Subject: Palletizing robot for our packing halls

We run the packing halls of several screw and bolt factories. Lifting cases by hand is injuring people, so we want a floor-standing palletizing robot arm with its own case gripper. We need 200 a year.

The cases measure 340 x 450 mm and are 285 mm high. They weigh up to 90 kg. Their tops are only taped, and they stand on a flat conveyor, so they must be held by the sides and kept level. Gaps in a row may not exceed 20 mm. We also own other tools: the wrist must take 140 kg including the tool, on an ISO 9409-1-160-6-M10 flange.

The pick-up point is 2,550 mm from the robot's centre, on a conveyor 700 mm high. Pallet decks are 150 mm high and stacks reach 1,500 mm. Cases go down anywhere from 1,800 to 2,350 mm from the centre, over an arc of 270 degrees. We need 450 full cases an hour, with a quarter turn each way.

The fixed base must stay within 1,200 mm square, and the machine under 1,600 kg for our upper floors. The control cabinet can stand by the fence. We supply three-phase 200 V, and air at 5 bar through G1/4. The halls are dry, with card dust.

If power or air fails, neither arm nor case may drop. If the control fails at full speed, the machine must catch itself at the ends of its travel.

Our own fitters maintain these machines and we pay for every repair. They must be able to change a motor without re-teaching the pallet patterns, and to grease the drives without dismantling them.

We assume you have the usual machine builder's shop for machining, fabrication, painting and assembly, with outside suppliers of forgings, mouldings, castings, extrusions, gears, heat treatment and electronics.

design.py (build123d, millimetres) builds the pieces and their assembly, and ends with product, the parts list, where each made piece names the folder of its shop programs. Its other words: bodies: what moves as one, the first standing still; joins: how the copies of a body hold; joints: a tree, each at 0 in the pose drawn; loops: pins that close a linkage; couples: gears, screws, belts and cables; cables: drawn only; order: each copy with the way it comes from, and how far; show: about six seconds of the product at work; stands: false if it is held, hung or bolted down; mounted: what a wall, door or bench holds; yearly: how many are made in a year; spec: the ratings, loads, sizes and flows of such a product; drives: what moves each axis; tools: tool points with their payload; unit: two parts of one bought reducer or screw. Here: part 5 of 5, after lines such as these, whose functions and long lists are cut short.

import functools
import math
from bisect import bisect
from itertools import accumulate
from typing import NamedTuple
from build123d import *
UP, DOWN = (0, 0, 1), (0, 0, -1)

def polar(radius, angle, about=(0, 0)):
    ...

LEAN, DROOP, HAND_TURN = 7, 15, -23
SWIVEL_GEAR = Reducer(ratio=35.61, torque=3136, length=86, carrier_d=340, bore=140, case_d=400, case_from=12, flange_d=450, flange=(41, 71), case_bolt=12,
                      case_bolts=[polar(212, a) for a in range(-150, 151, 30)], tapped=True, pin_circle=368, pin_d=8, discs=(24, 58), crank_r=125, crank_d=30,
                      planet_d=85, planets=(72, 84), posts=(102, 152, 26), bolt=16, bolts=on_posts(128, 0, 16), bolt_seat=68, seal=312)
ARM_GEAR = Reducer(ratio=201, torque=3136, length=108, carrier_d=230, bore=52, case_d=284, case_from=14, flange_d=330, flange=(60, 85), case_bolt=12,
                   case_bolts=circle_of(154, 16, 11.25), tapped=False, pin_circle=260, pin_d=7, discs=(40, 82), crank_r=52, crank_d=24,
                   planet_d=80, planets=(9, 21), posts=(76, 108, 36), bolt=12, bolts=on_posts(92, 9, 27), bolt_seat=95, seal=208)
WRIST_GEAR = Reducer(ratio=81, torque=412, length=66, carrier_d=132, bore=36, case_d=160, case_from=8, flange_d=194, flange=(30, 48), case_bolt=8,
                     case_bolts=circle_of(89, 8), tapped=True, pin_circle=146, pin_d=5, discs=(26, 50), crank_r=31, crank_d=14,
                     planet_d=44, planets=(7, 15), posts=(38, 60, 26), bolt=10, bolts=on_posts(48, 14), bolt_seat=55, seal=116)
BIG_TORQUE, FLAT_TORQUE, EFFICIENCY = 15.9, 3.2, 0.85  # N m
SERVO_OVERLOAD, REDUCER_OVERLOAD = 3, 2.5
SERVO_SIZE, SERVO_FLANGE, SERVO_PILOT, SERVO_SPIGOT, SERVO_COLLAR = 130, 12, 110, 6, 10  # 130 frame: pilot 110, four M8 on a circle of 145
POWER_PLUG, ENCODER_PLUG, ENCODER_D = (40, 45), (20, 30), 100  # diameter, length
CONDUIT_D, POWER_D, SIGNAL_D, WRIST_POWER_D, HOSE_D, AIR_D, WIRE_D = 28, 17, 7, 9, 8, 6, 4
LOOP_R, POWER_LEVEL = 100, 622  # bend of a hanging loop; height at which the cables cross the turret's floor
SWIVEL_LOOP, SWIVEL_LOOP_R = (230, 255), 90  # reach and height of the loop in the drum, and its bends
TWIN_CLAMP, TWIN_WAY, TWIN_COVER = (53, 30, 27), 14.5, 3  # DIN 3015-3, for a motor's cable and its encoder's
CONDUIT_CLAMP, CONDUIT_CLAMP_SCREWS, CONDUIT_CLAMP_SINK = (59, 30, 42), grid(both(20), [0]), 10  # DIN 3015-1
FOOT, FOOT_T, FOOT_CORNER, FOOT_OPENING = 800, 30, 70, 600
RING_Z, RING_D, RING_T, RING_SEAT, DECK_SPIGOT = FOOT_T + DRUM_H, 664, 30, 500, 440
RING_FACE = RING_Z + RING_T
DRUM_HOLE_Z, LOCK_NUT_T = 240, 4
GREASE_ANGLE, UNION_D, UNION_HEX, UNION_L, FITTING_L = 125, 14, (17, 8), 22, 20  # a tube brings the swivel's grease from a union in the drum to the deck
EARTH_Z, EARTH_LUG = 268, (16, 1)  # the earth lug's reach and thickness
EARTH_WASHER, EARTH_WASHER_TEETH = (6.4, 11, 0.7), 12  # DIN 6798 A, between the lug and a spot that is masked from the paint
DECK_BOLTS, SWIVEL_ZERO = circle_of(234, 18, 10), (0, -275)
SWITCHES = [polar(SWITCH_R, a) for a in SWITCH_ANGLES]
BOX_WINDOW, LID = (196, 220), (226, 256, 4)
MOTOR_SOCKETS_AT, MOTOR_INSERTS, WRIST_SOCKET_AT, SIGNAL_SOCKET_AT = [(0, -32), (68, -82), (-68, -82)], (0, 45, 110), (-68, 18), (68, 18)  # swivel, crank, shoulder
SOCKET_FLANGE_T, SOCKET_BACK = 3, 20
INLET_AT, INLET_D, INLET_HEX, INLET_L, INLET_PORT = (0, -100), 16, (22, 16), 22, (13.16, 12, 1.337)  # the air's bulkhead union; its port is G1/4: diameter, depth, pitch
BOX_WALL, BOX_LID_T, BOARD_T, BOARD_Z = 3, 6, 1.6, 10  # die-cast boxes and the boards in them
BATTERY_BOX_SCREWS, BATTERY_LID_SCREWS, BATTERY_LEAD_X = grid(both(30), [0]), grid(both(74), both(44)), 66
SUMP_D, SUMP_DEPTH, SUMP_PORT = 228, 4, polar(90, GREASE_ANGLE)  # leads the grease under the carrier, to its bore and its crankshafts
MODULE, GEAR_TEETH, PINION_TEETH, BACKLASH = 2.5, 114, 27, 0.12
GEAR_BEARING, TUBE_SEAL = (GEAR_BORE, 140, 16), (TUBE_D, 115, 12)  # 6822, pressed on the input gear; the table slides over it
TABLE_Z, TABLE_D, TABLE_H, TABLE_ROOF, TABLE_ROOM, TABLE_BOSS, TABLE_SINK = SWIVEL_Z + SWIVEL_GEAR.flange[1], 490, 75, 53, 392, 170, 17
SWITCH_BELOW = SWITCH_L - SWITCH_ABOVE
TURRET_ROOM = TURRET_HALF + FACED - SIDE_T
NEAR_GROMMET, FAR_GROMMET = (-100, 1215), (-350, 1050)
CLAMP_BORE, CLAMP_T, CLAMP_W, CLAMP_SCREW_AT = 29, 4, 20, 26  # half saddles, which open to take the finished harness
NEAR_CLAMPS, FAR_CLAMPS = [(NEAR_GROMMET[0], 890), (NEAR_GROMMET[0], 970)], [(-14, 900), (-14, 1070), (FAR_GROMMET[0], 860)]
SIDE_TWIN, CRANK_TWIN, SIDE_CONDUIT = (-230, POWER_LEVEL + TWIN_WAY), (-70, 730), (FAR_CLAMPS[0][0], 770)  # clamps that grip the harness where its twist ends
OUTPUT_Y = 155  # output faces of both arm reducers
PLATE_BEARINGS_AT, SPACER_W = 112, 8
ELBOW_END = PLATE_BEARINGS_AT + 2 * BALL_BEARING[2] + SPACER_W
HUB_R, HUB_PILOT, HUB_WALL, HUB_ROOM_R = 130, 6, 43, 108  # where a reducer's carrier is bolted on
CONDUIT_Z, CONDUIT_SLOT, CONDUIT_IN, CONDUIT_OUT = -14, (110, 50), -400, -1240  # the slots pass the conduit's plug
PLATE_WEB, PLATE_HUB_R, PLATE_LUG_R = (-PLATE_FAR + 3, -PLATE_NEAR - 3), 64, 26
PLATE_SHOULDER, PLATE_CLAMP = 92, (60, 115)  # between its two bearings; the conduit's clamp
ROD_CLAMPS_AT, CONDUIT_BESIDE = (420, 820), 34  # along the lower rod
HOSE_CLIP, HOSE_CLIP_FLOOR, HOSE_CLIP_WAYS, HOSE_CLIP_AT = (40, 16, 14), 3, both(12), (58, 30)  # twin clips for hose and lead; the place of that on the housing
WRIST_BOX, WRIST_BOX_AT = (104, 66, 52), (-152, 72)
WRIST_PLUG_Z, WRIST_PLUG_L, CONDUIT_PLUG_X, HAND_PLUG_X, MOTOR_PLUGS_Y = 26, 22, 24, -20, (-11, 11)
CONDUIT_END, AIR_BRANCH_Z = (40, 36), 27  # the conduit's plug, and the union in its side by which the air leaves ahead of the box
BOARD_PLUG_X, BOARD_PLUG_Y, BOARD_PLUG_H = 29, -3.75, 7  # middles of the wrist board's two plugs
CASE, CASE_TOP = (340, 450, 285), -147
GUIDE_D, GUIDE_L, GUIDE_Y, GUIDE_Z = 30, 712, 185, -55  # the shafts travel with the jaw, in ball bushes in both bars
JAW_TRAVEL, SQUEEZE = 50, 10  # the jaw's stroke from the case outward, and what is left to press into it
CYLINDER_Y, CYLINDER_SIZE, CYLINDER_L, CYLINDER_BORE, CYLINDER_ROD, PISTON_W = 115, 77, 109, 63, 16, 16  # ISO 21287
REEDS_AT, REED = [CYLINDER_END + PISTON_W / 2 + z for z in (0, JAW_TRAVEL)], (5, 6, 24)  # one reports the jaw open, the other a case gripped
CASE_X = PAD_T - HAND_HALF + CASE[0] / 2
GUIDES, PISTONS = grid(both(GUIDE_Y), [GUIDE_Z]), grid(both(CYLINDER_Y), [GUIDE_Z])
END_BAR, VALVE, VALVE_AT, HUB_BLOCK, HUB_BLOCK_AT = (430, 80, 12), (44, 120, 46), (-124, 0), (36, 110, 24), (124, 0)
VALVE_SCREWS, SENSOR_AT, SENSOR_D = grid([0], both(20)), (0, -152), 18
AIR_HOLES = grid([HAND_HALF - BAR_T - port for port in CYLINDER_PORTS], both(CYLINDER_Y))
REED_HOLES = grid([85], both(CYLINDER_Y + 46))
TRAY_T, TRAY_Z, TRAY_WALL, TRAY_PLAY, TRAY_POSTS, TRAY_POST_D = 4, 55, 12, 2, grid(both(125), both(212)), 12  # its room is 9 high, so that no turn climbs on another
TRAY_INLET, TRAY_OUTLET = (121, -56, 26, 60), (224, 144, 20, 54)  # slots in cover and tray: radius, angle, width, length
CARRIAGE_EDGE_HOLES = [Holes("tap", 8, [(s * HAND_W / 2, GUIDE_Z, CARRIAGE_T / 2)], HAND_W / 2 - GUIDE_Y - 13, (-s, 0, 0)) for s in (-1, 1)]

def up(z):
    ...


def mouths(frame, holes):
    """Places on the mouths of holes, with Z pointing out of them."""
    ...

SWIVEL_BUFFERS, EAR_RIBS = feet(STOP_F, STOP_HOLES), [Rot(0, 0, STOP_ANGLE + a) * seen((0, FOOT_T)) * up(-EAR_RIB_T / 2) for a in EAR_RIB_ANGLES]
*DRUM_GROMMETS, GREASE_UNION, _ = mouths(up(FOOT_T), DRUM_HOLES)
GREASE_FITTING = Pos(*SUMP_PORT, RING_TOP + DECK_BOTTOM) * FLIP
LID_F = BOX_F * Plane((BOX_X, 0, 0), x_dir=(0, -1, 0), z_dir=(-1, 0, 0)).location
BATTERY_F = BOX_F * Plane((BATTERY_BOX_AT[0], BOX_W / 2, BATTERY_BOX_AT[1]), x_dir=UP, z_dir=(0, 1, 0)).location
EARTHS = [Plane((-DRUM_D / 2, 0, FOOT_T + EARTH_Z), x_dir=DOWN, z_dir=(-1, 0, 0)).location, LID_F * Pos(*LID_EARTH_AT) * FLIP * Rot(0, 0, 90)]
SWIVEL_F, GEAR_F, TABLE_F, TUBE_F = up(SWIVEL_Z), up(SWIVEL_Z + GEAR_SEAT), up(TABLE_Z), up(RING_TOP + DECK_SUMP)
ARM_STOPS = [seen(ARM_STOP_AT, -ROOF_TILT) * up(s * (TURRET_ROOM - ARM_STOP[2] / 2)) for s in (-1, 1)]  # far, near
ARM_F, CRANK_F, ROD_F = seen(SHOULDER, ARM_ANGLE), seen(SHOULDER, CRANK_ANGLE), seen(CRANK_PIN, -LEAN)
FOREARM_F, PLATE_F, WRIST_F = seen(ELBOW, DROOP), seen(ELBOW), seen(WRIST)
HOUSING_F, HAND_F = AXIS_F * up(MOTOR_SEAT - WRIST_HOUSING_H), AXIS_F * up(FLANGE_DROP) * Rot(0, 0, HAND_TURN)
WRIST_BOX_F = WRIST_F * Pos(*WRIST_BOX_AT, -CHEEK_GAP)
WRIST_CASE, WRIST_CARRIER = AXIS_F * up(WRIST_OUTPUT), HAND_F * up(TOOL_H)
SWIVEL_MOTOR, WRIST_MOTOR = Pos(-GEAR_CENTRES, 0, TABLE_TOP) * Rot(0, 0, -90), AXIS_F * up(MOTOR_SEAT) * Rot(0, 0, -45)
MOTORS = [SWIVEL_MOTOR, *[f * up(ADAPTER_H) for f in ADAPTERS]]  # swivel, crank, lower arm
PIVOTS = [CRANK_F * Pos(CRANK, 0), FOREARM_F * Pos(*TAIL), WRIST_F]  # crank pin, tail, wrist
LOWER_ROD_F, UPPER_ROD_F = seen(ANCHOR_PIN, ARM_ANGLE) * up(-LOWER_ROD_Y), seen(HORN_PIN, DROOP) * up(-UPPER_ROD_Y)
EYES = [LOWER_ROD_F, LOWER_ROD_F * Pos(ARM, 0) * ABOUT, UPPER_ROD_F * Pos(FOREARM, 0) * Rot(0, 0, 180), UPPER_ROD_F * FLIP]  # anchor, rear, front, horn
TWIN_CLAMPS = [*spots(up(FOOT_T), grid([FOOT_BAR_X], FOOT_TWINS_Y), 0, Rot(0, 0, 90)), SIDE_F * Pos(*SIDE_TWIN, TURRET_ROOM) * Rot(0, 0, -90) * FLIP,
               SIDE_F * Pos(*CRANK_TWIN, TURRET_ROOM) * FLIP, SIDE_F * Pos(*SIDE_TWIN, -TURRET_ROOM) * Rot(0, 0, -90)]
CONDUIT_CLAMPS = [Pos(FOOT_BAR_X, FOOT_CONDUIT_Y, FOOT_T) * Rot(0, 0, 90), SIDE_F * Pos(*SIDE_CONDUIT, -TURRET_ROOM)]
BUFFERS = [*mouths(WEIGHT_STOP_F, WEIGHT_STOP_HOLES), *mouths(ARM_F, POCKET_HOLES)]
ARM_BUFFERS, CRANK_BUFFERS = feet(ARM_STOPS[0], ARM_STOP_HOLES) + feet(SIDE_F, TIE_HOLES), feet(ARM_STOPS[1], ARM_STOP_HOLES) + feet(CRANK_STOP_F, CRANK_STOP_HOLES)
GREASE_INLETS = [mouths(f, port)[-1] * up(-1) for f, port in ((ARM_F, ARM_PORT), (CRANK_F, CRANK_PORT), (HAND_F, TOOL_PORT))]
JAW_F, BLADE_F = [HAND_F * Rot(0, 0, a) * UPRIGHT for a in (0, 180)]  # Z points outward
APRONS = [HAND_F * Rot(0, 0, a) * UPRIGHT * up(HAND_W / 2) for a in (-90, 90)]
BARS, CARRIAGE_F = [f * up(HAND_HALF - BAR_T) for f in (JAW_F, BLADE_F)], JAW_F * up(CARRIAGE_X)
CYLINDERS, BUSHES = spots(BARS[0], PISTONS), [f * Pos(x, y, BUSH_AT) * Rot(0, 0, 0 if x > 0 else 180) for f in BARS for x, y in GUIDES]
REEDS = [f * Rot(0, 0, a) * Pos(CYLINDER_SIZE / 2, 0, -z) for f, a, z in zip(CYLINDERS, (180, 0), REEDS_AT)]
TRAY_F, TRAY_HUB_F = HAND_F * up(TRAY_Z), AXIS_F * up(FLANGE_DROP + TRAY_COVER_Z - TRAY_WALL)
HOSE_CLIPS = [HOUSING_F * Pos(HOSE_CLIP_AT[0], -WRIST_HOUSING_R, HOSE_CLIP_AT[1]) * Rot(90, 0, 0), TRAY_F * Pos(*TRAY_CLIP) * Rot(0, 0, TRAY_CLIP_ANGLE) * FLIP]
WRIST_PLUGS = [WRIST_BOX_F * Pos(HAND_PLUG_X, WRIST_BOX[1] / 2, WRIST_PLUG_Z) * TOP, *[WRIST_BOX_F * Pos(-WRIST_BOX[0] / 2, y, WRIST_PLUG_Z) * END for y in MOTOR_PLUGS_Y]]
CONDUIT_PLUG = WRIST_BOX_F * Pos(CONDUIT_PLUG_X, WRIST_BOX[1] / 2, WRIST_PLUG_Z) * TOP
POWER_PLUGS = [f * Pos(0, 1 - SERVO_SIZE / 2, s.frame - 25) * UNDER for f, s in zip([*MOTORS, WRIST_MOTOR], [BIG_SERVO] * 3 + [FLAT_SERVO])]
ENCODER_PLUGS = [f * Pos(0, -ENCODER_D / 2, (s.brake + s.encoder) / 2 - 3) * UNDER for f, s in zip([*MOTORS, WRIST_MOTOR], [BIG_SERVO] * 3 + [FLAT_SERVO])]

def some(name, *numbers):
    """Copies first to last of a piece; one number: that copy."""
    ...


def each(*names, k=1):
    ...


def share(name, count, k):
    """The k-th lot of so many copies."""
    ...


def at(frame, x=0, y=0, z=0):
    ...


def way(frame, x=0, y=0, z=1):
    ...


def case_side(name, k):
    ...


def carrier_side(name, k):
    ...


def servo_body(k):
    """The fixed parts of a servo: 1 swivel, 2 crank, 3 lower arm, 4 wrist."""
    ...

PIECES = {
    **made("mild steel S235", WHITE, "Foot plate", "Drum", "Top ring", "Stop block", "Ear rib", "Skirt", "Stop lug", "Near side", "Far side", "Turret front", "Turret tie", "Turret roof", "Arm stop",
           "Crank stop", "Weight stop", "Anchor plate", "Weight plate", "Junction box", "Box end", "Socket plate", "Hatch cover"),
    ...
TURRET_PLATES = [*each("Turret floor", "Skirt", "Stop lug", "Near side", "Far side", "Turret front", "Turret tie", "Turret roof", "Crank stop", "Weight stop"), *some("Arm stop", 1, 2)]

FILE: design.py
FOREARM_PLATES = [*each("Forearm back", "Forearm belly", "Tail web", "Forearm ridge", "Elbow boss", "Wrist boss"), *some("Forearm side", 1, 2), *some("Tail ring", 1, 2)]


def pivot_seats(k):
    return [*share("Pivot cup", 2, k), *share("Pivot seal", 2, k)]


def eye(k):
    return each("Rod eye", "Eye bearing outer", "Circlip", k=k)


def rod_pin(k):
    return each("Rod pin", "Eye bearing inner", "Rod washer", "Rod bolt", k=k)


BODIES = {
    "pedestal": ["Foot plate-1"],
    "turret": [*TURRET_PLATES, *case_side("Swivel", 1), *each("Swivel case O-ring", "Swivel table", "Gear bearing outer", "Tube seal", "Hatch cover", "Anchor plate"), *some("Table bolt", 1, 11),
               *some("Grease plug", 1, 6), *some("Floor dowel", 1, 2), *some("Floor bolt", 1, 12), *some("Cover screw", 1, 6), *some("Grommet", 1, 2),
               *some("Buffer", 1, 2), *some("Arm buffer", 1, 2), *some("Crank buffer", 1, 2), *some("Buffer screw", 3, 6), "Tube liner-2", *share("Liner screw", 4, 2),
               *some("Twin clamp", 4, 6), *some("Twin clamp screw", 4, 6), "Conduit clamp-2", *share("Conduit clamp screw", 2, 2),
               *some("Harness clamp", 1, 5), *some("Clamp screw", 1, 5), *some("Anchor bolt", 1, 4), *some("Anchor dowel", 1, 2), *some("Shoulder housing", 1, 2), *some("Housing dowel", 1, 4), *some("Housing bolt", 1, 20),
               *case_side("Arm", 1), *case_side("Arm", 2), *some("Arm case O-ring", 1, 2), *some("Motor adapter", 1, 2), *some("Warning plate", 1, 2), *some("Arm case bolt", 1, 32),
               *servo_body(1), *servo_body(2), *servo_body(3), *some("Servo O-ring", 1, 3), *some("Servo screw", 1, 12), *rod_pin(1)],
    "centre gear": [*each("Swivel input gear", "Centre gear", "Gear bearing inner"), *some("Gear screw", 1, 6)],
    "swivel rotor": each("Servo rotor", "Pinion", "Pinion washer", "Pinion screw"),
    "crank rotor": ["Servo rotor-2", *each("Arm input gear", "Arm draw screw")],
    "shoulder rotor": ["Servo rotor-3", *each("Arm input gear", "Arm draw screw", k=2)],
    "lower arm": [*carrier_side("Arm", 2), "Arm carrier O-ring-2", *share("Arm carrier bolt", 12, 2), *some("Elbow cone", 1, 2), *some("Elbow screw", 1, 8), *some("Ball bearing inner", 1, 2),
                  "Buffer-3", "Grease plug-9", *each("Lower arm", "Foot bearing outer", "Elbow shaft", "Elbow sleeve", "Bearing spacer", "Elbow keeper", "Elbow shim", "Elbow cap")],
    "crank": [*carrier_side("Arm", 1), *share("Arm carrier bolt", 12, 1), *share("Pivot cone", 2, 1), *share("Keeper screw", 4, 1), *share("End cap screw", 2, 1),
              "Grease plug-10", *each("Crank", "Foot bearing inner", "Arm carrier O-ring", "Crank pin", "Crank sleeve", "Keeper cap", "Pivot shim", "End cap")],
    "push rod": [*each("Rod tube", "Rod tail"), *some("Rod boss", 1, 2), *some("Weight plate", 1, 4), *some("Weight bolt", 1, 6), *pivot_seats(1), *pivot_seats(2)],
    "forearm": [*FOREARM_PLATES, *some("Elbow cup", 1, 2), *some("Elbow seal", 1, 2), *pivot_seats(3), *share("Pivot cone", 2, 2), *each("Pivot pin", "Pivot sleeve"),
                *each("Keeper cap", "Pivot shim", "End cap", k=2), *some("Slot grommet", 1, 2), *share("Keeper screw", 4, 2), *share("End cap screw", 2, 2)],
    "elbow plate": ["Elbow plate-1", *some("Ball bearing outer", 1, 2), *rod_pin(2), *rod_pin(3), *each("Harness clamp", "Clamp screw", k=6)],
    "lower rod": ["Lower tube-1", *eye(1), *eye(2), *some("Rod clip", 1, 2)],
    "upper rod": ["Upper tube-1", *eye(3), *eye(4)],
    "wrist": [*each("Wrist bracket", "Wrist housing", "Wrist cap", "Wrist case O-ring", "Wrist box", "Wrist lid", "Wrist board", "Conduit plug", "Hose clip"), "Clamp screw-7",
              *each("Tray cover", "Tray hub"), *some("Hub sleeve", 1, 4), *some("Tray hub screw", 1, 4),
              *some("Wrist bolt", 1, 4), *some("Wrist washer", 1, 4), *each("Wrist dowel", "Wrist diamond pin"), *case_side("Wrist", 1),
              *some("Wrist case bolt", 1, 8), *some("Grease plug", 7, 8), *servo_body(4), "Servo O-ring-4", *share("Servo screw", 4, 4), *share("Pivot cone", 2, 3), *each("Pivot pin", "Pivot sleeve", k=2), "Pivot shim-3", "End cap-3",
              *some("Wrist cap screw", 1, 4), *share("End cap screw", 2, 3), *rod_pin(4), *some("Wrist box screw", 1, 2), *some("Wrist lid screw", 1, 4), *some("Board screw", 5, 8), *some("Box plug", 1, 3)],
    "wrist rotor": each("Wrist servo rotor", "Wrist input gear", "Wrist draw screw"),
    "hand": [*carrier_side("Wrist", 1), *each("Tool flange", "Wrist carrier O-ring", "Hand plate", "Centring stud", "Tool dowel", "Frame bar", "Blade bar", "Valve", "Sensor hub", "Case sensor", "Sensor nut", "Case"),
             *some("Wrist carrier bolt", 1, 6), *some("Tool bolt", 1, 6), *some("Bar screw", 1, 8), *some("Apron screw", 1, 8), *some("Linear bush", 1, 4), *some("Bush screw", 1, 4),
             *[c for k in (1, 2) for c in each("Frame apron", "Cylinder body", "Reed switch", "Hand grommet", k=k)], *some("Cylinder screw", 1, 8), *some("Valve screw", 1, 4),
             *each("Clamp plate", "Clamp pad", "Hose clip", k=2), *share("Jaw screw", 6, 2), *each("Hose tray", "Tray rim", "Tray clip screw"), *some("Tray post", 1, 4),
             *some("Rim sleeve", 1, 4), *some("Tray screw", 1, 4), "Grease plug-11"],
    "jaw": [*each("Carriage", "Clamp plate", "Clamp pad"), *share("Jaw screw", 6, 1), *some("End bar screw", 1, 4),
            *[c for k in (1, 2) for c in each("Cylinder piston", "Piston screw", "Guide shaft", "Shaft set screw", "End bar", k=k)]],
}


def joined(how, first, *others):
    return [[other, first, how] for other in others]


# Welds are MAG fillet and corner seams; those between the far side and the box under the shoulder are welded through, and their toes are ground.
# Screws are of class 10.9, those of the drives 12.9, and all but the earth screws are set with thread-locker.
# The tube seal and the gear bearing's inner ring are drawn without the oversize that their makers give
JOINS = [
    *joined("weld", "Drum-1", "Foot plate-1", "Top ring-1", "Junction box-1"), *joined("weld", "Top ring-1", "Stop block-1"), *joined("weld", "Junction box-1", *some("Box end", 1, 2)),
    *[j for rib in some("Ear rib", 1, 2) for j in joined("weld", rib, "Foot plate-1", "Drum-1", "Top ring-1")],
    *joined("weld", "Turret floor-1", "Skirt-1", "Stop lug-1", "Near side-1", "Far side-1", "Weight stop-1"), *joined("weld", "Stop lug-1", "Skirt-1"),
    *[j for k, side in enumerate(each("Far side", "Near side"), 1) for j in joined("weld", side, "Turret front-1", "Turret tie-1", "Turret roof-1", f"Arm stop-{k}")],
    *joined("weld", "Turret front-1", "Turret tie-1"), *joined("weld", "Turret roof-1", "Turret front-1", "Turret tie-1", *some("Arm stop", 1, 2)),
    *joined("weld", "Near side-1", "Crank stop-1"), *joined("weld", "Rod tail-1", "Rod tube-1", "Rod boss-1"), *joined("weld", "Rod tube-1", "Rod boss-2"),
    *[j for k in (1, 2) for j in joined("weld", f"Forearm side-{k}", *each("Forearm back", "Forearm belly", "Tail web", "Elbow boss", "Wrist boss"), f"Tail ring-{k}")],
    *joined("weld", "Forearm back-1", "Forearm ridge-1"),
    *joined("weld", "Lower tube-1", *some("Rod eye", 1, 2)), *joined("weld", "Upper tube-1", *some("Rod eye", 3, 4)),
    *joined("press", "Swivel table-1", "Tube seal-1", *some("Floor dowel", 1, 2)),
    *joined("press", "Swivel input gear-1", "Gear bearing inner-1"), *joined("press", "Near side-1", *some("Housing dowel", 1, 2)), *joined("press", "Far side-1", *some("Housing dowel", 3, 4), *some("Anchor dowel", 1, 2)),
    *joined("press", "Crank-1", "Foot bearing inner-1"), *joined("press", "Elbow plate-1", *some("Ball bearing outer", 1, 2)), *joined("press", "Wrist housing-1", *each("Wrist dowel", "Wrist diamond pin")),
    *joined("press", "Elbow boss-1", *some("Elbow cup", 1, 2), *some("Elbow seal", 1, 2)), *[j for k, boss in enumerate(("Rod boss-1", "Rod boss-2", "Wrist boss-1"), 1) for j in joined("press", boss, *pivot_seats(k))],
    *[[f"Eye bearing outer-{k}", f"Rod eye-{k}", "press"] for k in range(1, 5)], *joined("press", "Tool flange-1", "Tool dowel-1"), *joined("press", "Hand plate-1", "Centring stud-1"),
    *joined("clamp", "Lower tube-1", *some("Rod clip", 1, 2)), *[[f"{a}-{k}", f"{b}-{k}", "glue"] for a, b in (("Clamp pad", "Clamp plate"), ("Warning plate", "Motor adapter")) for k in (1, 2)],
]

NEAR, FAR, FRONT, REAR = [0, -1, 0], [0, 1, 0], [-1, 0, 0], [1, 0, 0]


def hinge(name, on, moves, frame, **more):
    return {"name": name, "type": "hinge", "on": on, "moves": moves, "at": at(frame), "axis": way(frame), **more}


# The two arm axes limit each other, so each has its whole range only where the other lets it. The controller keeps the angle at the elbow between 35 and 131 degrees,
# and never leans the arm back by more than the forearm droops; a buffer stands beyond each of these limits. Each range stands here by itself
JOINTS = [
    hinge("swivel", "pedestal", "turret", SWIVEL_F * up(SWIVEL_GEAR.length / 2), range=[-150, 150]),
    hinge("shoulder", "turret", "lower arm", ARM_F * up(-OUTPUT_Y - ARM_GEAR.length / 2), range=[LEAN - 25, LEAN + 70], after={"crank": 15}),
    hinge("crank", "turret", "crank", CRANK_F * up(OUTPUT_Y + ARM_GEAR.length / 2), range=[-15 - DROOP, 80 - DROOP], after={"shoulder": LEAN + 26}),
    hinge("elbow", "lower arm", "forearm", FOREARM_F), hinge("rod foot", "crank", "push rod", ROD_F), hinge("wrist pitch", "forearm", "wrist", WRIST_F),
    hinge("plate pivot", "lower arm", "elbow plate", PLATE_F * up(-(PLATE_BEARINGS_AT + ELBOW_END) / 2)),
    hinge("lower rod foot", "turret", "lower rod", LOWER_ROD_F), hinge("upper rod root", "elbow plate", "upper rod", EYES[2]),
    hinge("wrist turn", "wrist", "hand", WRIST_CASE * up(WRIST_GEAR.length / 2), range=[-220 - HAND_TURN, 220 - HAND_TURN]),
    hinge("centre gear", "turret", "centre gear", TABLE_F * up(TABLE_ROOF + GEAR_BEARING[2] / 2)),
    *[hinge(f"{name} rotor", "turret", f"{name} rotor", motor * up(SERVO_FLANGE / 2)) for name, motor in zip(("swivel", "crank", "shoulder"), MOTORS)],
    hinge("wrist rotor", "wrist", "wrist rotor", WRIST_MOTOR * up(SERVO_FLANGE / 2)),
    # The jaw stops at the case; with none in the hand it closes by SQUEEZE more
    {"name": "jaw", "type": "slide", "on": "hand", "moves": "jaw", "at": at(JAW_F, 0, GUIDE_Z), "axis": way(JAW_F), "range": [0, JAW_TRAVEL]},
]
SWIVEL_RATIO = SWIVEL_GEAR.ratio * GEAR_TEETH / PINION_TEETH
JAW_FORCE = round(len(PISTONS) * 0.5 * math.pi / 4 * (CYLINDER_BORE ** 2 - CYLINDER_ROD ** 2))  # N, both cylinders closing at 5 bar


def drive(joint, by, torque, gear, speed):
    """The controller keeps the peak within what both motor and reducer bear."""
    rated = torque * EFFICIENCY
    return {"joint": joint, "by": by, "rated": round(rated), "peak": round(min(SERVO_OVERLOAD * rated, REDUCER_OVERLOAD * gear.torque)), "speed": speed, "brake": True}


# ---- Harness
def lead(d, *runs, bend=3.5, finish="black rubber"):
    """A cable along straight runs joined by bends of so many diameters, or of the radius that follows a corner.

    A run is a body and the corners that it carries; the cable hangs free past those of a run on None."""
    corners = [(name, Vector(*p[:3])) for name, *points in runs for p in points]
    radii = [p[3] if len(p) > 3 else bend * d for _, *points in runs for p in points]
    legs = [b[1] - a[1] for a, b in zip(corners, corners[1:])]
    want = [0, *[r * math.tan(math.radians(a.get_angle(b)) / 2) for r, a, b in zip(radii[1:], legs, legs[1:])], 0]
    room = [min(1, leg.length / max(want[k] + want[k + 1], 1)) for k, leg in enumerate(legs)]
    through = [(*corners[0], legs[0])]
    for k, (name, corner) in enumerate(corners[1:-1], 1):
        reach = want[k] * min(room[k - 1], room[k])
        through += [(name, corner + leg.normalized() * side * reach, leg) for side, leg in ((-1, legs[k - 1]), (1, legs[k])) if name]
    through.append((*corners[-1], legs[-1]))
    through = [p for p, q in zip(through, [*through[1:], None]) if q is None or (p[1] - q[1]).length > d / 2]
    return {"d": d, "finish": finish, "through": [[name, [round(v, 1) for v in p], [round(v, 4) for v in leg.normalized()]] for name, p, leg in through]}


def slack(*corners):
    """Corners of a loop that hangs in wide bends."""
    return [(*p, LOOP_R) for p in corners]


def riser(start, clamp, lane, top, drop=0):
    """From the back of a socket down to its clamp's way (y, z), round the loop in the drum, and up the liners in its lane."""
    (x, y, z), (reach, high) = at(LID_F, *start, LID[2] - SOCKET_BACK), SWIVEL_LOOP
    loop = [(*p, SWIVEL_LOOP_R) for p in ((reach, *clamp), (reach, clamp[0], high + lane[0]), (*lane, high + lane[0]))]
    return ("pedestal", (x, y, z), (drop - 300, y, z), (drop - 232, *clamp), *loop, (*lane, RING_Z)), ("turret", (*lane, top))


def motor_lead(k, lane, *corners):
    return lead(POWER_D, *riser(MOTOR_SOCKETS_AT[k], at(TWIN_CLAMPS[k], TWIN_WAY, 0, TWIN_Z)[1:], lane, POWER_LEVEL), ("turret", *corners, at(POWER_PLUGS[k], z=POWER_PLUG[1])))


def encoder_lead(k, pins, lane, *corners):
    start = (SIGNAL_X + pins[0], SIGNAL_Y + pins[1])
    return lead(SIGNAL_D, *riser(start, at(TWIN_CLAMPS[k], -TWIN_WAY, 0, TWIN_Z)[1:], lane, SIGNAL_LEVEL, 30), ("turret", *corners, at(ENCODER_PLUGS[k], z=ENCODER_PLUG[1])))


def coil(way, d, first):
    """From the wrist's clip down through the cover, in a flat spiral from radius first, and down through the tray to the hand's clip."""
    start, sweep, count, z = COIL_FROM - HAND_TURN, COIL_TO + HAND_TURN - COIL_FROM, 40, TRAY_Z + TRAY_T + d / 2
    radii = [first + COIL_SPREAD * (k / count) ** 1.1 for k in range(count + 1)]
    corners = [(*at(HAND_F, *polar(r / math.cos(math.radians(sweep / count / 2)) if 0 < k < count else r, start + sweep * k / count), z), r) for k, r in enumerate(radii)]
    above_clip = at(HOSE_CLIPS[0], way, 90, CLIP_Z)
    under = at(TRAY_F, *polar(radii[-1], TRAY_OUTLET[1] + 3), -CLIP_Z)
    return (("wrist", above_clip, (*above_clip[:2], corners[0][2]), *corners[: count // 2]),
            ("hand", *corners[count // 2: -1], corners[-1][:3], under, *on(HOSE_CLIPS[1], (way, 25, CLIP_Z), (way, -25, CLIP_Z))))


def near_lane(way, beside, foot):
    """From height foot up the near side, through the crank's clamp and out by the grommet."""
    x, z = NEAR_GROMMET[0] + beside, NEAR_GROMMET[1]
    return (CRANK_TWIN[0] + way, -TWIN_LANE, foot), (CRANK_TWIN[0] + way, -TWIN_LANE, 770), (x, -LANE, 850), (x, -LANE, 1000), (x, -128, 1100), (x, -128, z), (x, -260 - beside, z)


def far_lane(beside, foot):
    """Along the far side at height foot, through the shoulder's clamp, then up and out by the grommet."""
    x, z = FAR_GROMMET[0] + beside, FAR_GROMMET[1]
    return (-165, TWIN_LANE, foot), (x, TWIN_LANE, foot), (x, LANE, 925), (x, 85, z), (x, 300, z)


def into(plug, length, straight):
    """The last two corners of a cable that ends in a plug."""
    return at(plug, z=length + straight), at(plug, z=length)


def on(frame, *points):
    return [at(frame, *p) for p in points]


LANE, CLIP_Z = TURRET_ROOM - CLAMP_BORE / 2, HOSE_CLIP[2] / 2
TWIN_Z, CONDUIT_CLAMP_Z, SIGNAL_LEVEL = TWIN_CLAMP[2] / 2, CONDUIT_CLAMP[2] / 2, POWER_LEVEL + 2 * TWIN_WAY
TWIN_LANE, CONDUIT_LANE = TURRET_ROOM - TWIN_Z, TURRET_ROOM - CONDUIT_CLAMP_Z
COIL_FROM, COIL_TO, COIL_SPREAD = -30, 3 * 360 + TRAY_OUTLET[1] - 4, 110  # the spiral's angle on the wrist and on the hand, and how much its radius grows
SIGNAL_X, SIGNAL_Y = SIGNAL_SOCKET_AT
CONDUIT_X, PLATE_LANE = FAR_CLAMPS[0][0], PLATE_WEB[0] - CLAMP_BORE / 2
HOSE = "black plastic"
BOX_TOP, BOARD_PLUG_TOP = WRIST_BOX[1] / 2, BOARD_Z + BOARD_T + BOARD_PLUG_H

# Rails, all from the cabinet and its fuses through the socket plate:
#   200 V three-phase from a drive for each servo; contactors of the two-channel stop circuit cut them. The big ones take 28 A (84 A peak) on 6 mm2 for 90 C,
#     each by a socket of its own whose contacts bear 80 A, and 135 A for short; the wrist's takes 6 A (18 A peak) on 1.5 mm2 by the wrist socket
#   earth from the motor sockets to screws of its own in drum and socket plate, and as a core to each servo's frame, which bonds turret and wrist
#   24 V brakes, 3 x 1 A and 0.5 A, by the wrist socket and on a pair in each power cable; dropped by the same stop circuit
#   5 V encoders, 4 x 0.2 A, by the signal socket; 3.6 V from the battery board, fused, keeps their counts; 24 V by the same socket to both overtravel switches
#   24 V 2 A by the wrist socket and through the wrist board's fuse to the valve's two coils, the reed switches, the pressure switch and the case sensor
#   air at 5 bar by the inlet, in a tube that joins the conduit in the drum and leaves it ahead of the wrist box, to the valve, which keeps the jaw shut if air or current fails
# The harness is of robot cable for a twist of 180 degrees a metre. It is gripped on the pedestal's bar and on the turret's sides, and is free between them for 1.2 m or more:
#   round the loop in the drum and up the liners. The swivel twists it by 125 degrees a metre at most. The loop is drawn at rest, on the pedestal
# In the turret the harness leaves the tube under the counterweight's swing, and rises along the sides, outside it
# The conduit slides in its clips and in the forearm's slots, so that each of its loops gives what the next one takes
# The cores of a cable, and the wrist's cables and air tube in the conduit, are drawn as one line
CABLES = [
    motor_lead(0, (-15, -18), (-165, -TWIN_LANE, POWER_LEVEL), (-290, -TWIN_LANE, POWER_LEVEL), (-400, -115, 660), at(POWER_PLUGS[0], z=POWER_PLUG[1] + 115)),
    encoder_lead(0, (0, -8), (-1, -6), (-165, -TWIN_LANE, SIGNAL_LEVEL), (-275, -TWIN_LANE, SIGNAL_LEVEL), (-340, -90, 740), at(ENCODER_PLUGS[0], z=ENCODER_PLUG[1] + 84)),
    motor_lead(1, (13, -20), *near_lane(TWIN_WAY, 4, POWER_LEVEL), *slack((-225, -370, 1190), at(POWER_PLUGS[1], z=185))),
    encoder_lead(1, (8, 0), (-1, -16), *near_lane(-TWIN_WAY, -9, SIGNAL_LEVEL), *slack((-235, -355, 1212), (-325, -490, 1218), at(ENCODER_PLUGS[1], z=150))),
    motor_lead(2, (-24, -1), *far_lane(-4, POWER_LEVEL), *slack(at(POWER_PLUGS[2], z=245))),
    encoder_lead(2, (-8, 0), (-10, -3), *far_lane(9, SIGNAL_LEVEL), *slack((-345, 484, 1145)), at(ENCODER_PLUGS[2], z=ENCODER_PLUG[1] + 50)),
    lead(CONDUIT_D, *riser(WRIST_SOCKET_AT, at(CONDUIT_CLAMPS[0], z=CONDUIT_CLAMP_Z)[1:], (-7, 18), POWER_LEVEL),
         ("turret", (CONDUIT_X, CONDUIT_LANE, 668), (CONDUIT_X, CONDUIT_LANE, 805, 300), (CONDUIT_X, LANE, 870, 300), (CONDUIT_X, LANE, 1130), (20, 138, 1320)), (None, (100, 275, 1460)),
         ("lower rod", *on(LOWER_ROD_F, (70, -130, -110), (220, -CONDUIT_BESIDE), (880, -CONDUIT_BESIDE))), (None, at(LOWER_ROD_F, 1140, -110, -190)),
         ("elbow plate", *on(PLATE_F, (150, PLATE_CLAMP[1], PLATE_LANE), (-30, PLATE_CLAMP[1], PLATE_LANE), (-130, 330, PLATE_LANE))), (None, at(FOREARM_F, -225, 285, CONDUIT_Z)),
         ("forearm", *on(FOREARM_F, (-387, 92, CONDUIT_Z), (-468, -5, CONDUIT_Z), (-1200, -5, CONDUIT_Z), (-1245, 73, CONDUIT_Z))),
         (None, at(FOREARM_F, -1326, 213, CONDUIT_Z), at(CONDUIT_PLUG, 53, 0, CONDUIT_END[1] + 90)), ("wrist", *into(CONDUIT_PLUG, CONDUIT_END[1], 37))),
    lead(HOSE_D, ("pedestal", *on(LID_F, (*INLET_AT, LID[2] - INLET_L), (*INLET_AT, -85), (*WRIST_SOCKET_AT, -95))), finish="blue plastic"),
    lead(HOSE_D, ("pedestal", at(GREASE_UNION, z=-UNION_L), (*SUMP_PORT, FOOT_T + DRUM_HOLE_Z), at(GREASE_FITTING, z=FITTING_L)), bend=5, finish="white plastic"),  # grease
    lead(WRIST_POWER_D, ("wrist", *into(WRIST_PLUGS[1], WRIST_PLUG_L, 50)[::-1], at(WRIST_F, -285, 0, 70), *into(POWER_PLUGS[3], ENCODER_PLUG[1], 60))),
    lead(SIGNAL_D, ("wrist", *into(WRIST_PLUGS[2], WRIST_PLUG_L, 35)[::-1], at(WRIST_F, -262, 70, 60), *into(ENCODER_PLUGS[3], ENCODER_PLUG[1], 45))),
    # hose and lead to the gripper lie side by side in the cassette like a clock's spring, which has room for 2.8 to 4.2 turns and makes 2.9 to 4.15;
    # its inner half is drawn on the wrist and its outer half on the hand
    lead(HOSE_D, ("wrist", *on(CONDUIT_PLUG, (0, -CONDUIT_END[0] / 2, AIR_BRANCH_Z), (0, -140, AIR_BRANCH_Z))), *coil(HOSE_CLIP_WAYS[1], HOSE_D, 120),
         ("hand", *on(HAND_F, (-240, -20, 26), (VALVE_AT[0] - VALVE[0] / 2, -20, 26))), finish=HOSE),
    lead(SIGNAL_D, ("wrist", *into(WRIST_PLUGS[0], WRIST_PLUG_L, 35)[::-1], at(WRIST_F, -160, 162, 100)), *coil(HOSE_CLIP_WAYS[0], SIGNAL_D, 112),
         ("hand", *on(HAND_F, (-205, 10, 26), (VALVE_AT[0] - VALVE[0] / 2, 10, 26)))),
    # inside the wrist box: conduit to board, board to gripper, conduit to motor and encoder
    *[lead(WIRE_D, ("wrist", *on(WRIST_BOX_F, *corners)), finish=finish) for finish, *corners in (
        ("red plastic", (CONDUIT_PLUG_X + 5, BOX_TOP, 35), (BOARD_PLUG_X, BOARD_PLUG_Y, 35), (BOARD_PLUG_X, BOARD_PLUG_Y, BOARD_PLUG_TOP)),
        ("red plastic", (-BOARD_PLUG_X, BOARD_PLUG_Y, BOARD_PLUG_TOP), (-BOARD_PLUG_X, BOARD_PLUG_Y, 40), (HAND_PLUG_X, 18, 30), (HAND_PLUG_X, BOX_TOP, WRIST_PLUG_Z + 2)),
        (HOSE, (CONDUIT_PLUG_X + 2, BOX_TOP, WRIST_PLUG_Z), (CONDUIT_PLUG_X - 2, MOTOR_PLUGS_Y[0], WRIST_PLUG_Z), (-WRIST_BOX[0] / 2, MOTOR_PLUGS_Y[0], WRIST_PLUG_Z)),
        (HOSE, (CONDUIT_PLUG_X - 4, BOX_TOP, WRIST_PLUG_Z - 3), (CONDUIT_PLUG_X - 8, MOTOR_PLUGS_Y[1], WRIST_PLUG_Z - 3), (-WRIST_BOX[0] / 2, MOTOR_PLUGS_Y[1], WRIST_PLUG_Z - 2)))],
    *[lead(AIR_D, ("hand", *on(HAND_F, (VALVE_AT[0] + x, s * VALVE[1] / 2, 26), *[(u, s * v, 26) for u, v in corners], (*hole, 26), (*hole, 0))), finish="blue plastic")
      for x, corners, holes in ((-9, [(-133, 138), (70, 138)], AIR_HOLES[:2]), (11, [(-113, CYLINDER_Y)], AIR_HOLES[2:])) for s, hole in zip((-1, 1), holes)],
    lead(WIRE_D, ("hand", *on(HAND_F, (HUB_BLOCK_AT[0], -42, HUB_BLOCK[2]), (HUB_BLOCK_AT[0], -42, 42), (*SENSOR_AT, 42), (*SENSOR_AT, 12)))),
    lead(WIRE_D, ("hand", *on(HAND_F, (HUB_BLOCK_AT[0], 42, HUB_BLOCK[2]), (HUB_BLOCK_AT[0], 42, 42), (90, 108, 42), (-60, 108, 42), (-78, 50, 30), (VALVE_AT[0] + VALVE[0] / 2, 50, 30)))),
    *[lead(WIRE_D, ("hand", *on(HAND_F, (HUB_BLOCK_AT[0], s * HUB_BLOCK[1] / 2, 10), (HUB_BLOCK_AT[0] - 6, s * 85, 12), (95, s * 112, 16), (*hole, 16), (*hole, GUIDE_Z)), at(reed, REED[0] / 2, 0, s * REED[2] / 2)))
      for s, hole, reed in zip((-1, 1), REED_HOLES, REEDS)],
    *[lead(WIRE_D, ("pedestal", (*p, RING_FACE - SWITCH_BELOW), (*p, FOOT_T + DRUM_HOLE_Z), at(grommet, z=-60), (-150 - 5 * s, 140, 310 + 5 * s), (-220, -40, 290 + 5 * s),
                    *on(LID_F, (SIGNAL_X + s * 6, SIGNAL_Y + 10, -170), (SIGNAL_X + s * 6, SIGNAL_Y + 10, LID[2] - SOCKET_BACK))))
      for s, p, grommet in zip((-1, 1), SWITCHES, DRUM_GROMMETS)],
    lead(WIRE_D, ("pedestal", *on(BATTERY_F, (40, 11, BOARD_PLUG_TOP), (40, 11, 34), (BATTERY_LEAD_X, 0, 34), (BATTERY_LEAD_X, 0, -40)),
                  *on(LID_F, (0, 50, -100), (SIGNAL_X, SIGNAL_Y + 14, -80), (SIGNAL_X, SIGNAL_Y + 14, LID[2] - SOCKET_BACK))), finish="red plastic"),
    *[lead(WIRE_D, ("pedestal", *on(LID_F, (x, y + 15, LID[2] - SOCKET_BACK), (x, y + 15, -60), *corners), *on(earth, (EARTH_LUG[0], 0, 55), (EARTH_LUG[0], 0, EARTH_WASHER[2] + EARTH_LUG[1]))), finish="green plastic")
      for earth, (x, y), corners in zip(EARTHS, MOTOR_SOCKETS_AT[::2], ([], [(-100, 0, -60)]))],  # earth
]


# ---- Order of assembly
def put(source, travel, *copies, **more):
    return {"put": list(copies), "from": list(source), "travel": travel, **more}


def begin(*copies):
    return {"put": list(copies)}


def group(name, *steps):
    return {"group": name, "steps": list(steps)}


def bearings_in(cup, cone, seal, k):
    """Both bearings and both seals of a boss."""
    return [step for n, source in ((2 * k - 1, NEAR), (2 * k, FAR)) for step in (put(source, 70, f"{cup}-{n}", f"{cone}-{n}"), put(source, 50, f"{seal}-{n}"))]


def motor_with_gear(k, inward, *steps):
    rotor = f"Servo rotor-{k}" if k < 4 else "Wrist servo rotor-1"
    return group(f"motor {k}", begin(*servo_body(k), rotor), put(inward, 80, f"Servo O-ring-{k}"), *steps)


def shoulder_reducer(k, out, inward):
    return [put(out, 60, f"Shoulder housing-{k}"), put(out, 60, *share("Housing dowel", 2, k)), put(out, 60, *share("Housing bolt", 10, k)),
            group(f"reducer {k}", begin(*case_side("Arm", k), *carrier_side("Arm", k)), put(inward, 20, f"Arm carrier O-ring-{k}")), put(out, 130, f"@reducer {k}")]


def shoulder_motor(k, out, inward):
    return [put(out, 140, *share("Arm carrier bolt", 12, k)), put(out, 40, f"Arm case O-ring-{k}"), put(out, 40, f"Motor adapter-{k}"), put(out, 100, *share("Arm case bolt", 16, k)),
            put(out, 30, *share("Grease plug", 2, k + 1)), put(out, 30, f"Warning plate-{k}"), motor_with_gear(k + 1, inward, put(inward, 60, f"Arm input gear-{k}"), put(inward, 120, f"Arm draw screw-{k}")),
            put(out, 160, f"@motor {k + 1}"), put(out, 40, *share("Servo screw", 4, k + 1))]


def levelling_rod(name, tube, frame, first, *more):
    along, back = way(frame, 1, 0, 0), way(frame, -1, 0, 0)
    steps = [put(back if first == 1 else along, 30, f"Rod eye-{first}"), put(along if first == 1 else back, 30, f"Rod eye-{first + 1}")]
    for k in (first, first + 1):
        steps += [put(way(EYES[k - 1]), 40, *each("Eye bearing outer", "Eye bearing inner", k=k)), put(way(EYES[k - 1]), 20, f"Circlip-{k}"), put(way(EYES[k - 1], z=-1), 40, f"Rod pin-{k}")]
    return group(name, begin(tube), *more, *steps)


def rod_bolts(*pins):
    return [put(way(EYES[k - 1]), 60, name) for k in pins for name in each("Rod washer", "Rod bolt", k=k)]


def block_buffers(name, places, first_screw):
    return [put(way(f), travel, copy) for k, f in enumerate(places) for travel, copy in ((20, f"{name}-{k + 1}"), (100, f"Buffer screw-{first_screw + k}"))]


def cable_clamps(twins, conduit):
    return [*[put(way(TWIN_CLAMPS[k - 1]), 45, copy) for k in twins for copy in each("Twin clamp", "Twin clamp screw", k=k)],
            put(way(CONDUIT_CLAMPS[conduit - 1]), 20, f"Conduit clamp-{conduit}"), put(way(CONDUIT_CLAMPS[conduit - 1]), 60, *share("Conduit clamp screw", 2, conduit))]


def gripper_bar_steps(k, name, *more):
    fixings = [put(way(bush, 1, 0, 0), 30, screw) for bush, screw in zip(BUSHES[2 * k - 2:], share("Bush screw", 2, k))]
    return [group(f"bar {k}", begin(name), *more, put(way(BARS[k - 1]), 70, *share("Linear bush", 2, k)), *fixings), put(DOWN, 40, f"@bar {k}")]


ALONG_ROD, OVER_BEAM, OPENING, CLOSING = way(ROD_F, 0, 1, 0), way(FOREARM_F, 0, 1, 0), way(JAW_F), way(BLADE_F)
ORDER = [
    begin("Foot plate-1"), put(UP, 50, "Drum-1"), put(UP, 50, "Top ring-1"), *[put(way(f, 1, 0, 0), 220, f"Ear rib-{k}") for k, f in enumerate(EAR_RIBS, 1)], put(UP, 50, "Stop block-1"),
    put(FRONT, 60, "Junction box-1"), put(FRONT, 220, *some("Box end", 1, 2)),
    put(UP, 100, *some("Overtravel switch", 1, 2)), put(UP, 70, *some("Switch nut", 1, 2)), *block_buffers("Swivel buffer", SWIVEL_BUFFERS, 1),
    *[put(way(f), 20, f"Drum grommet-{k}") for k, f in enumerate(DRUM_GROMMETS, 1)], put(way(GREASE_UNION), 30, "Grease union-1"),
    put(FRONT, 150, "Earth washer-1"), put(FRONT, 150, "Earth lug-1"), put(FRONT, 150, "Earth screw-1"),
    put(FAR, 20, "Battery box-1"), put(FAR, 50, *some("Battery box screw", 1, 2)), put(NEAR, 20, "Battery grommet-1"), put(FAR, 50, "Battery board-1"), put(FAR, 50, *some("Board screw", 1, 4)),
    put(FAR, 20, "Battery lid-1"), put(FAR, 30, *some("Battery lid screw", 1, 4)),
    group("socket plate", begin("Socket plate-1"),
          put(FRONT, 40, *each("Swivel socket", "Crank socket", "Shoulder socket", "Wrist socket", "Signal socket", "Air inlet")), put(REAR, 30, "Inlet nut-1"),
          put(FRONT, 20, *some("Socket screw", 1, 12), *some("Small socket screw", 1, 8)), *[put(REAR, 20, name) for name in each("Earth washer", "Earth lug", "Earth screw", k=2)]),
    put(FRONT, 60, "@socket plate"), put(FRONT, 20, *some("Socket plate screw", 1, 6)), *cable_clamps((1, 2, 3), 1),
    group("deck", begin("Deck-1"), put(DOWN, 110, "Tube liner-1"), put(DOWN, 40, *share("Liner screw", 4, 1)), put(DOWN, 20, "Grease fitting-1")),
    put(UP, 180, "@deck"), put(UP, 60, *some("Deck bolt", 1, len(DECK_BOLTS))), put(UP, 50, "Tube O-ring-1"), put(UP, 100, "Cable tube-1"), put(UP, 40, *some("Tube screw", 1, 4)),
    group("swivel reducer", begin(*case_side("Swivel", 1), *carrier_side("Swivel", 1), "Swivel input gear-1", "Swivel input bearing-1"), put(DOWN, 20, "Swivel carrier O-ring-1")),
    put(UP, 200, "@swivel reducer"), put(UP, 120, *some("Swivel carrier bolt", 1, 9)), put(UP, 100, "Centre gear-1"), put(UP, 50, *some("Gear screw", 1, 6)), put(UP, 120, "Swivel case O-ring-1"),
    put(UP, 60, "Gear bearing outer-1", "Gear bearing inner-1"), group("table", begin("Swivel table-1"), put(UP, 30, "Tube seal-1"), put(UP, 40, *some("Floor dowel", 1, 2))),
    put(UP, 130, "@table"), put(UP, 100, *some("Table bolt", 1, 11)), put(UP, 30, *some("Grease plug", 1, 2)), put(UP, 110, "Tube liner-2"), put(UP, 40, *share("Liner screw", 4, 2)),
    # the base is welded, faced and dowelled first; the rest is welded on it, and its seats are cut, while it is bolted to its fixture plate
    group("turret", group("turret base", begin("Turret floor-1"), put(DOWN, 90, "Stop lug-1"), put(DOWN, 90, "Skirt-1"), put(UP, 50, "Weight stop-1")), begin("@turret base"),
          put(UP, 50, "Far side-1"), put(NEAR, 60, "Turret front-1"), put(NEAR, 340, "Turret tie-1"), put(NEAR, 50, "Near side-1"), put(way(ARM_STOPS[0], 0, 1, 0), 200, "Turret roof-1"),
          put(UP, 80, *some("Arm stop", 1, 2)), put(FAR, 60, "Crank stop-1"),
          *block_buffers("Arm buffer", ARM_BUFFERS[:1], 3), *block_buffers("Crank buffer", CRANK_BUFFERS, 5), put(NEAR, 30, "Grommet-1"), put(FAR, 30, "Grommet-2"), *cable_clamps((4, 5, 6), 2),
          put(FAR, 40, *some("Harness clamp", 1, 2)), put(FAR, 30, *some("Clamp screw", 1, 2)), put(NEAR, 40, *some("Harness clamp", 3, 5)), put(NEAR, 30, *some("Clamp screw", 3, 5))),
    put(UP, 150, "@turret"), put(UP, 60, *some("Floor bolt", 1, 12)),
    motor_with_gear(1, DOWN, put(DOWN, 50, "Pinion-1"), put(DOWN, 20, "Pinion washer-1"), put(DOWN, 40, "Pinion screw-1")), {"put": ["@motor 1"], "path": [[0, 0, 90], [90, 0, 80], [510, 0, 0]]}, put(UP, 40, *some("Servo screw", 1, 4)),
    put(way(ARM_BUFFERS[1]), 20, "Arm buffer-2"), put(way(ARM_BUFFERS[1]), 100, "Buffer screw-4"), put(UP, 20, *some("Buffer", 1, 2)), put(FRONT, 20, "Hatch cover-1"), put(FRONT, 20, *some("Cover screw", 1, 6)),
    *shoulder_reducer(2, FAR, NEAR),
    group("lower arm", begin("Lower arm-1"), put(way(BUFFERS[2]), 50, "Buffer-3"), put(way(GREASE_INLETS[0]), 20, "Grease plug-9")), {"put": ["@lower arm"], "path": [[0, -HUB_PILOT - 2, 0], [0, 0, 500]]}, *shoulder_motor(2, FAR, NEAR),
    group("crank", begin("Crank-1"), put(way(GREASE_INLETS[1]), 20, "Grease plug-10"), put(FAR, 50, *each("Foot bearing outer", "Foot bearing inner"))),
    put(NEAR, 150, "@crank"), *shoulder_reducer(1, NEAR, FAR), *shoulder_motor(1, NEAR, FAR),
    group("forearm", begin("Forearm side-2"), put(NEAR, 30, "Forearm belly-1"), put(NEAR, 110, "Tail web-1"), put(NEAR, 120, "Elbow boss-1", "Wrist boss-1"), put(NEAR, 30, "Forearm side-1"),
          put(OVER_BEAM, 30, "Forearm back-1"), put(OVER_BEAM, 30, "Forearm ridge-1"), put(NEAR, 30, "Tail ring-1"), put(FAR, 30, "Tail ring-2"), put(OVER_BEAM, 20, *some("Slot grommet", 1, 2)),
          *bearings_in("Elbow cup", "Elbow cone", "Elbow seal", 1), *bearings_in("Pivot cup", "Pivot cone", "Pivot seal", 3)),
    put(UP, 250, "@forearm"), put(NEAR, 280, "Elbow shaft-1"), put(NEAR, 20, "Elbow keeper-1"), put(NEAR, 40, *some("Elbow screw", 1, 5)), put(FAR, 130, "Elbow sleeve-1"),
    group("push rod", begin("Rod tail-1"), put(NEAR, 90, "Rod boss-1"), put(ALONG_ROD, 80, "Rod tube-1"), put(ALONG_ROD, 60, "Rod boss-2"),
          *bearings_in("Pivot cup", "Pivot cone", "Pivot seal", 1), *bearings_in("Pivot cup", "Pivot cone", "Pivot seal", 2),
          put(NEAR, 20, "Weight plate-1"), put(NEAR, 20, "Weight plate-2"), put(NEAR, 120, *some("Weight bolt", 1, 3)),
          put(FAR, 20, "Weight plate-3"), put(FAR, 20, "Weight plate-4"), put(FAR, 120, *some("Weight bolt", 4, 6))),
    put(REAR, 500, "@push rod"), put(NEAR, 200, "Crank pin-1", "Pivot pin-1"), put(NEAR, 20, *some("Keeper cap", 1, 2)), put(NEAR, 30, *some("Keeper screw", 1, 8)),
    put(FAR, 70, "Crank sleeve-1", "Pivot sleeve-1"), put(FAR, 20, *some("Pivot shim", 1, 2)), put(FAR, 20, *some("End cap", 1, 2)), put(FAR, 30, *some("End cap screw", 1, 4)),
    group("wrist drive", begin("Tool flange-1"), put(DOWN, 30, "Tool dowel-1"), put(way(GREASE_INLETS[2]), 40, "Grease plug-11"), put(UP, 20, "Wrist carrier O-ring-1"),
          group("wrist reducer", begin(*case_side("Wrist", 1), *carrier_side("Wrist", 1)), put(DOWN, 40, "Tray cover-1"), put(DOWN, 40, "Tray hub-1"),
                put(DOWN, 30, *some("Hub sleeve", 1, 4)), put(DOWN, 50, *some("Tray hub screw", 1, 4))),
          put(UP, 30, "@wrist reducer"), put(UP, 90, *some("Wrist carrier bolt", 1, 6)), put(UP, 40, "Wrist case O-ring-1"), put(UP, 40, "Wrist housing-1"), put(UP, 80, *some("Wrist case bolt", 1, 8)),
          put(NEAR, 20, "Grease plug-7"), put(FAR, 20, "Grease plug-8"), put(REAR, 30, *each("Wrist dowel", "Wrist diamond pin")), put(NEAR, 20, "Hose clip-1"), put(NEAR, 30, "Clamp screw-7"),
          motor_with_gear(4, DOWN, put(DOWN, 50, "Wrist input gear-1"), put(DOWN, 100, "Wrist draw screw-1")), put(UP, 130, "@motor 4"), put(UP, 40, *share("Servo screw", 4, 4))),
    group("wrist", begin("Wrist bracket-1"), put(NEAR, 30, "Wrist box-1", "Conduit plug-1", *some("Box plug", 1, 3)), put(NEAR, 70, *some("Wrist box screw", 1, 2)), put(NEAR, 60, "Wrist board-1"),
          put(NEAR, 60, *some("Board screw", 5, 8)), put(NEAR, 20, "Wrist lid-1"), put(NEAR, 30, *some("Wrist lid screw", 1, 4)), put(FRONT, 400, "@wrist drive"),
          put(REAR, 80, *some("Wrist washer", 1, 4)), put(REAR, 130, *some("Wrist bolt", 1, 4))),
    put(FRONT, 200, "@wrist"), put(NEAR, 190, "Pivot pin-2"), put(NEAR, 20, "Wrist cap-1"), put(NEAR, 30, *some("Wrist cap screw", 1, 4)),
    put(FAR, 70, "Pivot sleeve-2"), put(FAR, 20, "Pivot shim-3"), put(FAR, 20, "End cap-3"), put(FAR, 30, *some("End cap screw", 5, 6)),
    levelling_rod("upper rod", "Upper tube-1", UPPER_ROD_F, 3), put(FAR, 40, "@upper rod"), *rod_bolts(4),
    group("elbow plate", begin("Elbow plate-1"), put(NEAR, 30, *each("Ball bearing outer", "Ball bearing inner")), put(FAR, 40, "Bearing spacer-1"),
          put(FAR, 30, *each("Ball bearing outer", "Ball bearing inner", k=2)), put(FAR, 20, "Harness clamp-6"), put(FAR, 30, "Clamp screw-6")),
    put(FAR, 70, "@elbow plate"), put(FAR, 20, "Elbow shim-1"), put(FAR, 20, "Elbow cap-1"), put(FAR, 40, *some("Elbow screw", 6, 8)), *rod_bolts(3),
    group("anchored rod", begin("Anchor plate-1"),
          levelling_rod("lower rod", "Lower tube-1", LOWER_ROD_F, 1, put(way(LOWER_ROD_F, -1, 0, 0), 440, "Rod clip-1"), put(way(LOWER_ROD_F, 1, 0, 0), 360, "Rod clip-2")),
          put(NEAR, 60, "@lower rod"), *rod_bolts(1)),
    put(FAR, 60, "@anchored rod"), put(FAR, 60, *some("Anchor dowel", 1, 2)), put(FAR, 60, *some("Anchor bolt", 1, 4)), *rod_bolts(2),

    group("gripper", begin("Hand plate-1"), put(UP, 30, *some("Hand grommet", 1, 2)), put(UP, 30, "Centring stud-1"),
          *gripper_bar_steps(1, "Frame bar-1", *[put(CLOSING, 70, *each("Cylinder body", "Cylinder piston", "Reed switch", k=k)) for k in (1, 2)], put(OPENING, 50, *some("Cylinder screw", 1, 8))),
          *gripper_bar_steps(2, "Blade bar-1"), put(UP, 40, *some("Bar screw", 1, 8)),
          *[step for k in (1, 2) for step in (put(way(APRONS[k - 1]), 20, f"Frame apron-{k}"), put(way(APRONS[k - 1]), 30, *share("Apron screw", 4, k)))],
          group("blade", begin("Clamp plate-2"), put(OPENING, 20, "Clamp pad-2")), put(CLOSING, 30, "@blade"), put(CLOSING, 40, *share("Jaw screw", 6, 2)),
          group("jaw", begin("Carriage-1"), put(CLOSING, 30, "Clamp plate-1"), put(CLOSING, 40, *share("Jaw screw", 6, 1)), put(CLOSING, 20, "Clamp pad-1"), put(CLOSING, 180, *some("Guide shaft", 1, 2)),
                *[put(way(f), 40, f"Shaft set screw-{k}") for k, f in enumerate(mouths(CARRIAGE_F, CARRIAGE_EDGE_HOLES), 1)]),
          put(OPENING, 560, "@jaw"), put(OPENING, 60, *some("Piston screw", 1, 2)),
          *[step for k, out in ((1, OPENING), (2, CLOSING)) for step in (put(out, 30, f"End bar-{k}"), put(out, 40, *share("End bar screw", 2, k)))],
          put(UP, 30, "Valve-1", "Sensor hub-1"), put(UP, 60, *some("Valve screw", 1, 4)), put(UP, 70, "Case sensor-1"), put(UP, 20, "Sensor nut-1"),
          group("tray", begin("Hose tray-1"), put(UP, 20, "Tray rim-1"), put(DOWN, 20, "Hose clip-2"), put(DOWN, 40, "Tray clip screw-1")),
          put(UP, 30, *some("Tray post", 1, 4)), put(UP, 30, "@tray"), put(UP, 30, *some("Rim sleeve", 1, 4)), put(UP, 90, *some("Tray screw", 1, 4))),
    put(DOWN, 120, "@gripper"), put(DOWN, 50, *some("Tool bolt", 1, 6)), put(DOWN, 280, "Case-1"),
]

product = {
    "name": "Palletizing robot with case gripper",
    "yearly": 200,
    "pieces": PIECES,
    "bodies": BODIES,
    "joins": JOINS,
    "joints": JOINTS,
    "loops": [{"between": ["push rod", "forearm"], "at": at(PIVOTS[1]), "axis": NEAR}, {"between": ["lower rod", "elbow plate"], "at": at(EYES[1]), "axis": NEAR},
              {"between": ["upper rod", "wrist"], "at": at(EYES[3]), "axis": NEAR}],
    "couples": [
        {"follows": "centre gear", "drive": "swivel", "ratio": -SWIVEL_GEAR.ratio, "between": ["Swivel input gear-1", "Swivel crankshaft-1"], "unit": True},
        {"follows": "swivel rotor", "drive": "centre gear", "ratio": -GEAR_TEETH / PINION_TEETH, "between": ["Pinion-1", "Centre gear-1"]},
        {"follows": "crank rotor", "drive": "crank", "ratio": ARM_GEAR.ratio, "between": ["Arm input gear-1", "Arm crankshaft-1"], "unit": True},
        {"follows": "shoulder rotor", "drive": "shoulder", "ratio": -ARM_GEAR.ratio, "between": ["Arm input gear-2", "Arm crankshaft-4"], "unit": True},
        {"follows": "wrist rotor", "drive": "wrist turn", "ratio": WRIST_GEAR.ratio, "between": ["Wrist input gear-1", "Wrist crankshaft-1"], "unit": True},
    ],
    "drives": [
        drive("swivel", ["Servo stator-1", "Servo rotor-1"], BIG_TORQUE * SWIVEL_RATIO, SWIVEL_GEAR, 135),
        drive("crank", ["Servo stator-2", "Servo rotor-2"], BIG_TORQUE * ARM_GEAR.ratio, ARM_GEAR, 120),
        drive("shoulder", ["Servo stator-3", "Servo rotor-3"], BIG_TORQUE * ARM_GEAR.ratio, ARM_GEAR, 90),  # a limit in the servo drive itself, for the forward buffer's sake
        drive("wrist turn", ["Wrist servo stator-1", "Wrist servo rotor-1"], FLAT_TORQUE * WRIST_GEAR.ratio, WRIST_GEAR, 330),
        {"joint": "jaw", "by": each("Cylinder body", "Cylinder piston"), "rated": JAW_FORCE, "peak": JAW_FORCE, "speed": 300},  # the second cylinder is piped beside it
    ],
    # The arm's 140 kg, less this gripper. With a case the controller keeps the swivel to 100 degrees/s, where 90 kg at full reach need a friction of 0.2 at the pads; rubber on card gives 0.5 or more
    "tools": [{"on": "Hand plate-1", "at": at(HAND_F, CASE_X, 0, CASE_TOP - CASE[2] / 2), "payload_kg": 90}],
    "cables": CABLES,
    "order": ORDER,
    "show": [
        {"move": {"swivel": 40, "shoulder": 45, "crank": 42, "wrist turn": -17}, "seconds": 1.5},
        {"move": {"jaw": JAW_TRAVEL}, "seconds": 0.4},
        {"move": {"jaw": 0}, "seconds": 0.4},
        {"move": {"shoulder": 8, "crank": -8}, "seconds": 1},
        {"move": {"swivel": -115, "wrist turn": 205}, "seconds": 1.6},
        {"move": {"shoulder": 62, "crank": 45}, "seconds": 1.1},
        {"move": {"swivel": 0, "shoulder": 0, "crank": 0, "wrist turn": 0}, "seconds": 1.5},
    ],
    "stands": False,
    "mounted": ["Foot plate-1"],
    "spec": {"grams": 1300000, "volts": 200, "loads": [{"on": "Tool flange-1", "newtons": 1375}], "mates": [["Tool flange-1", "PCD 160"], ["Air inlet-1", "G1/4"]],
             "flows": [{"of": "air", "bar": 5, "in": at(LID_F, *INLET_AT, LID[2] + INLET_HEX[1] - 1), "out": at(LID_F, *INLET_AT, LID[2] - INLET_L + 1), "bore": HOSE_D - 3}]},
}
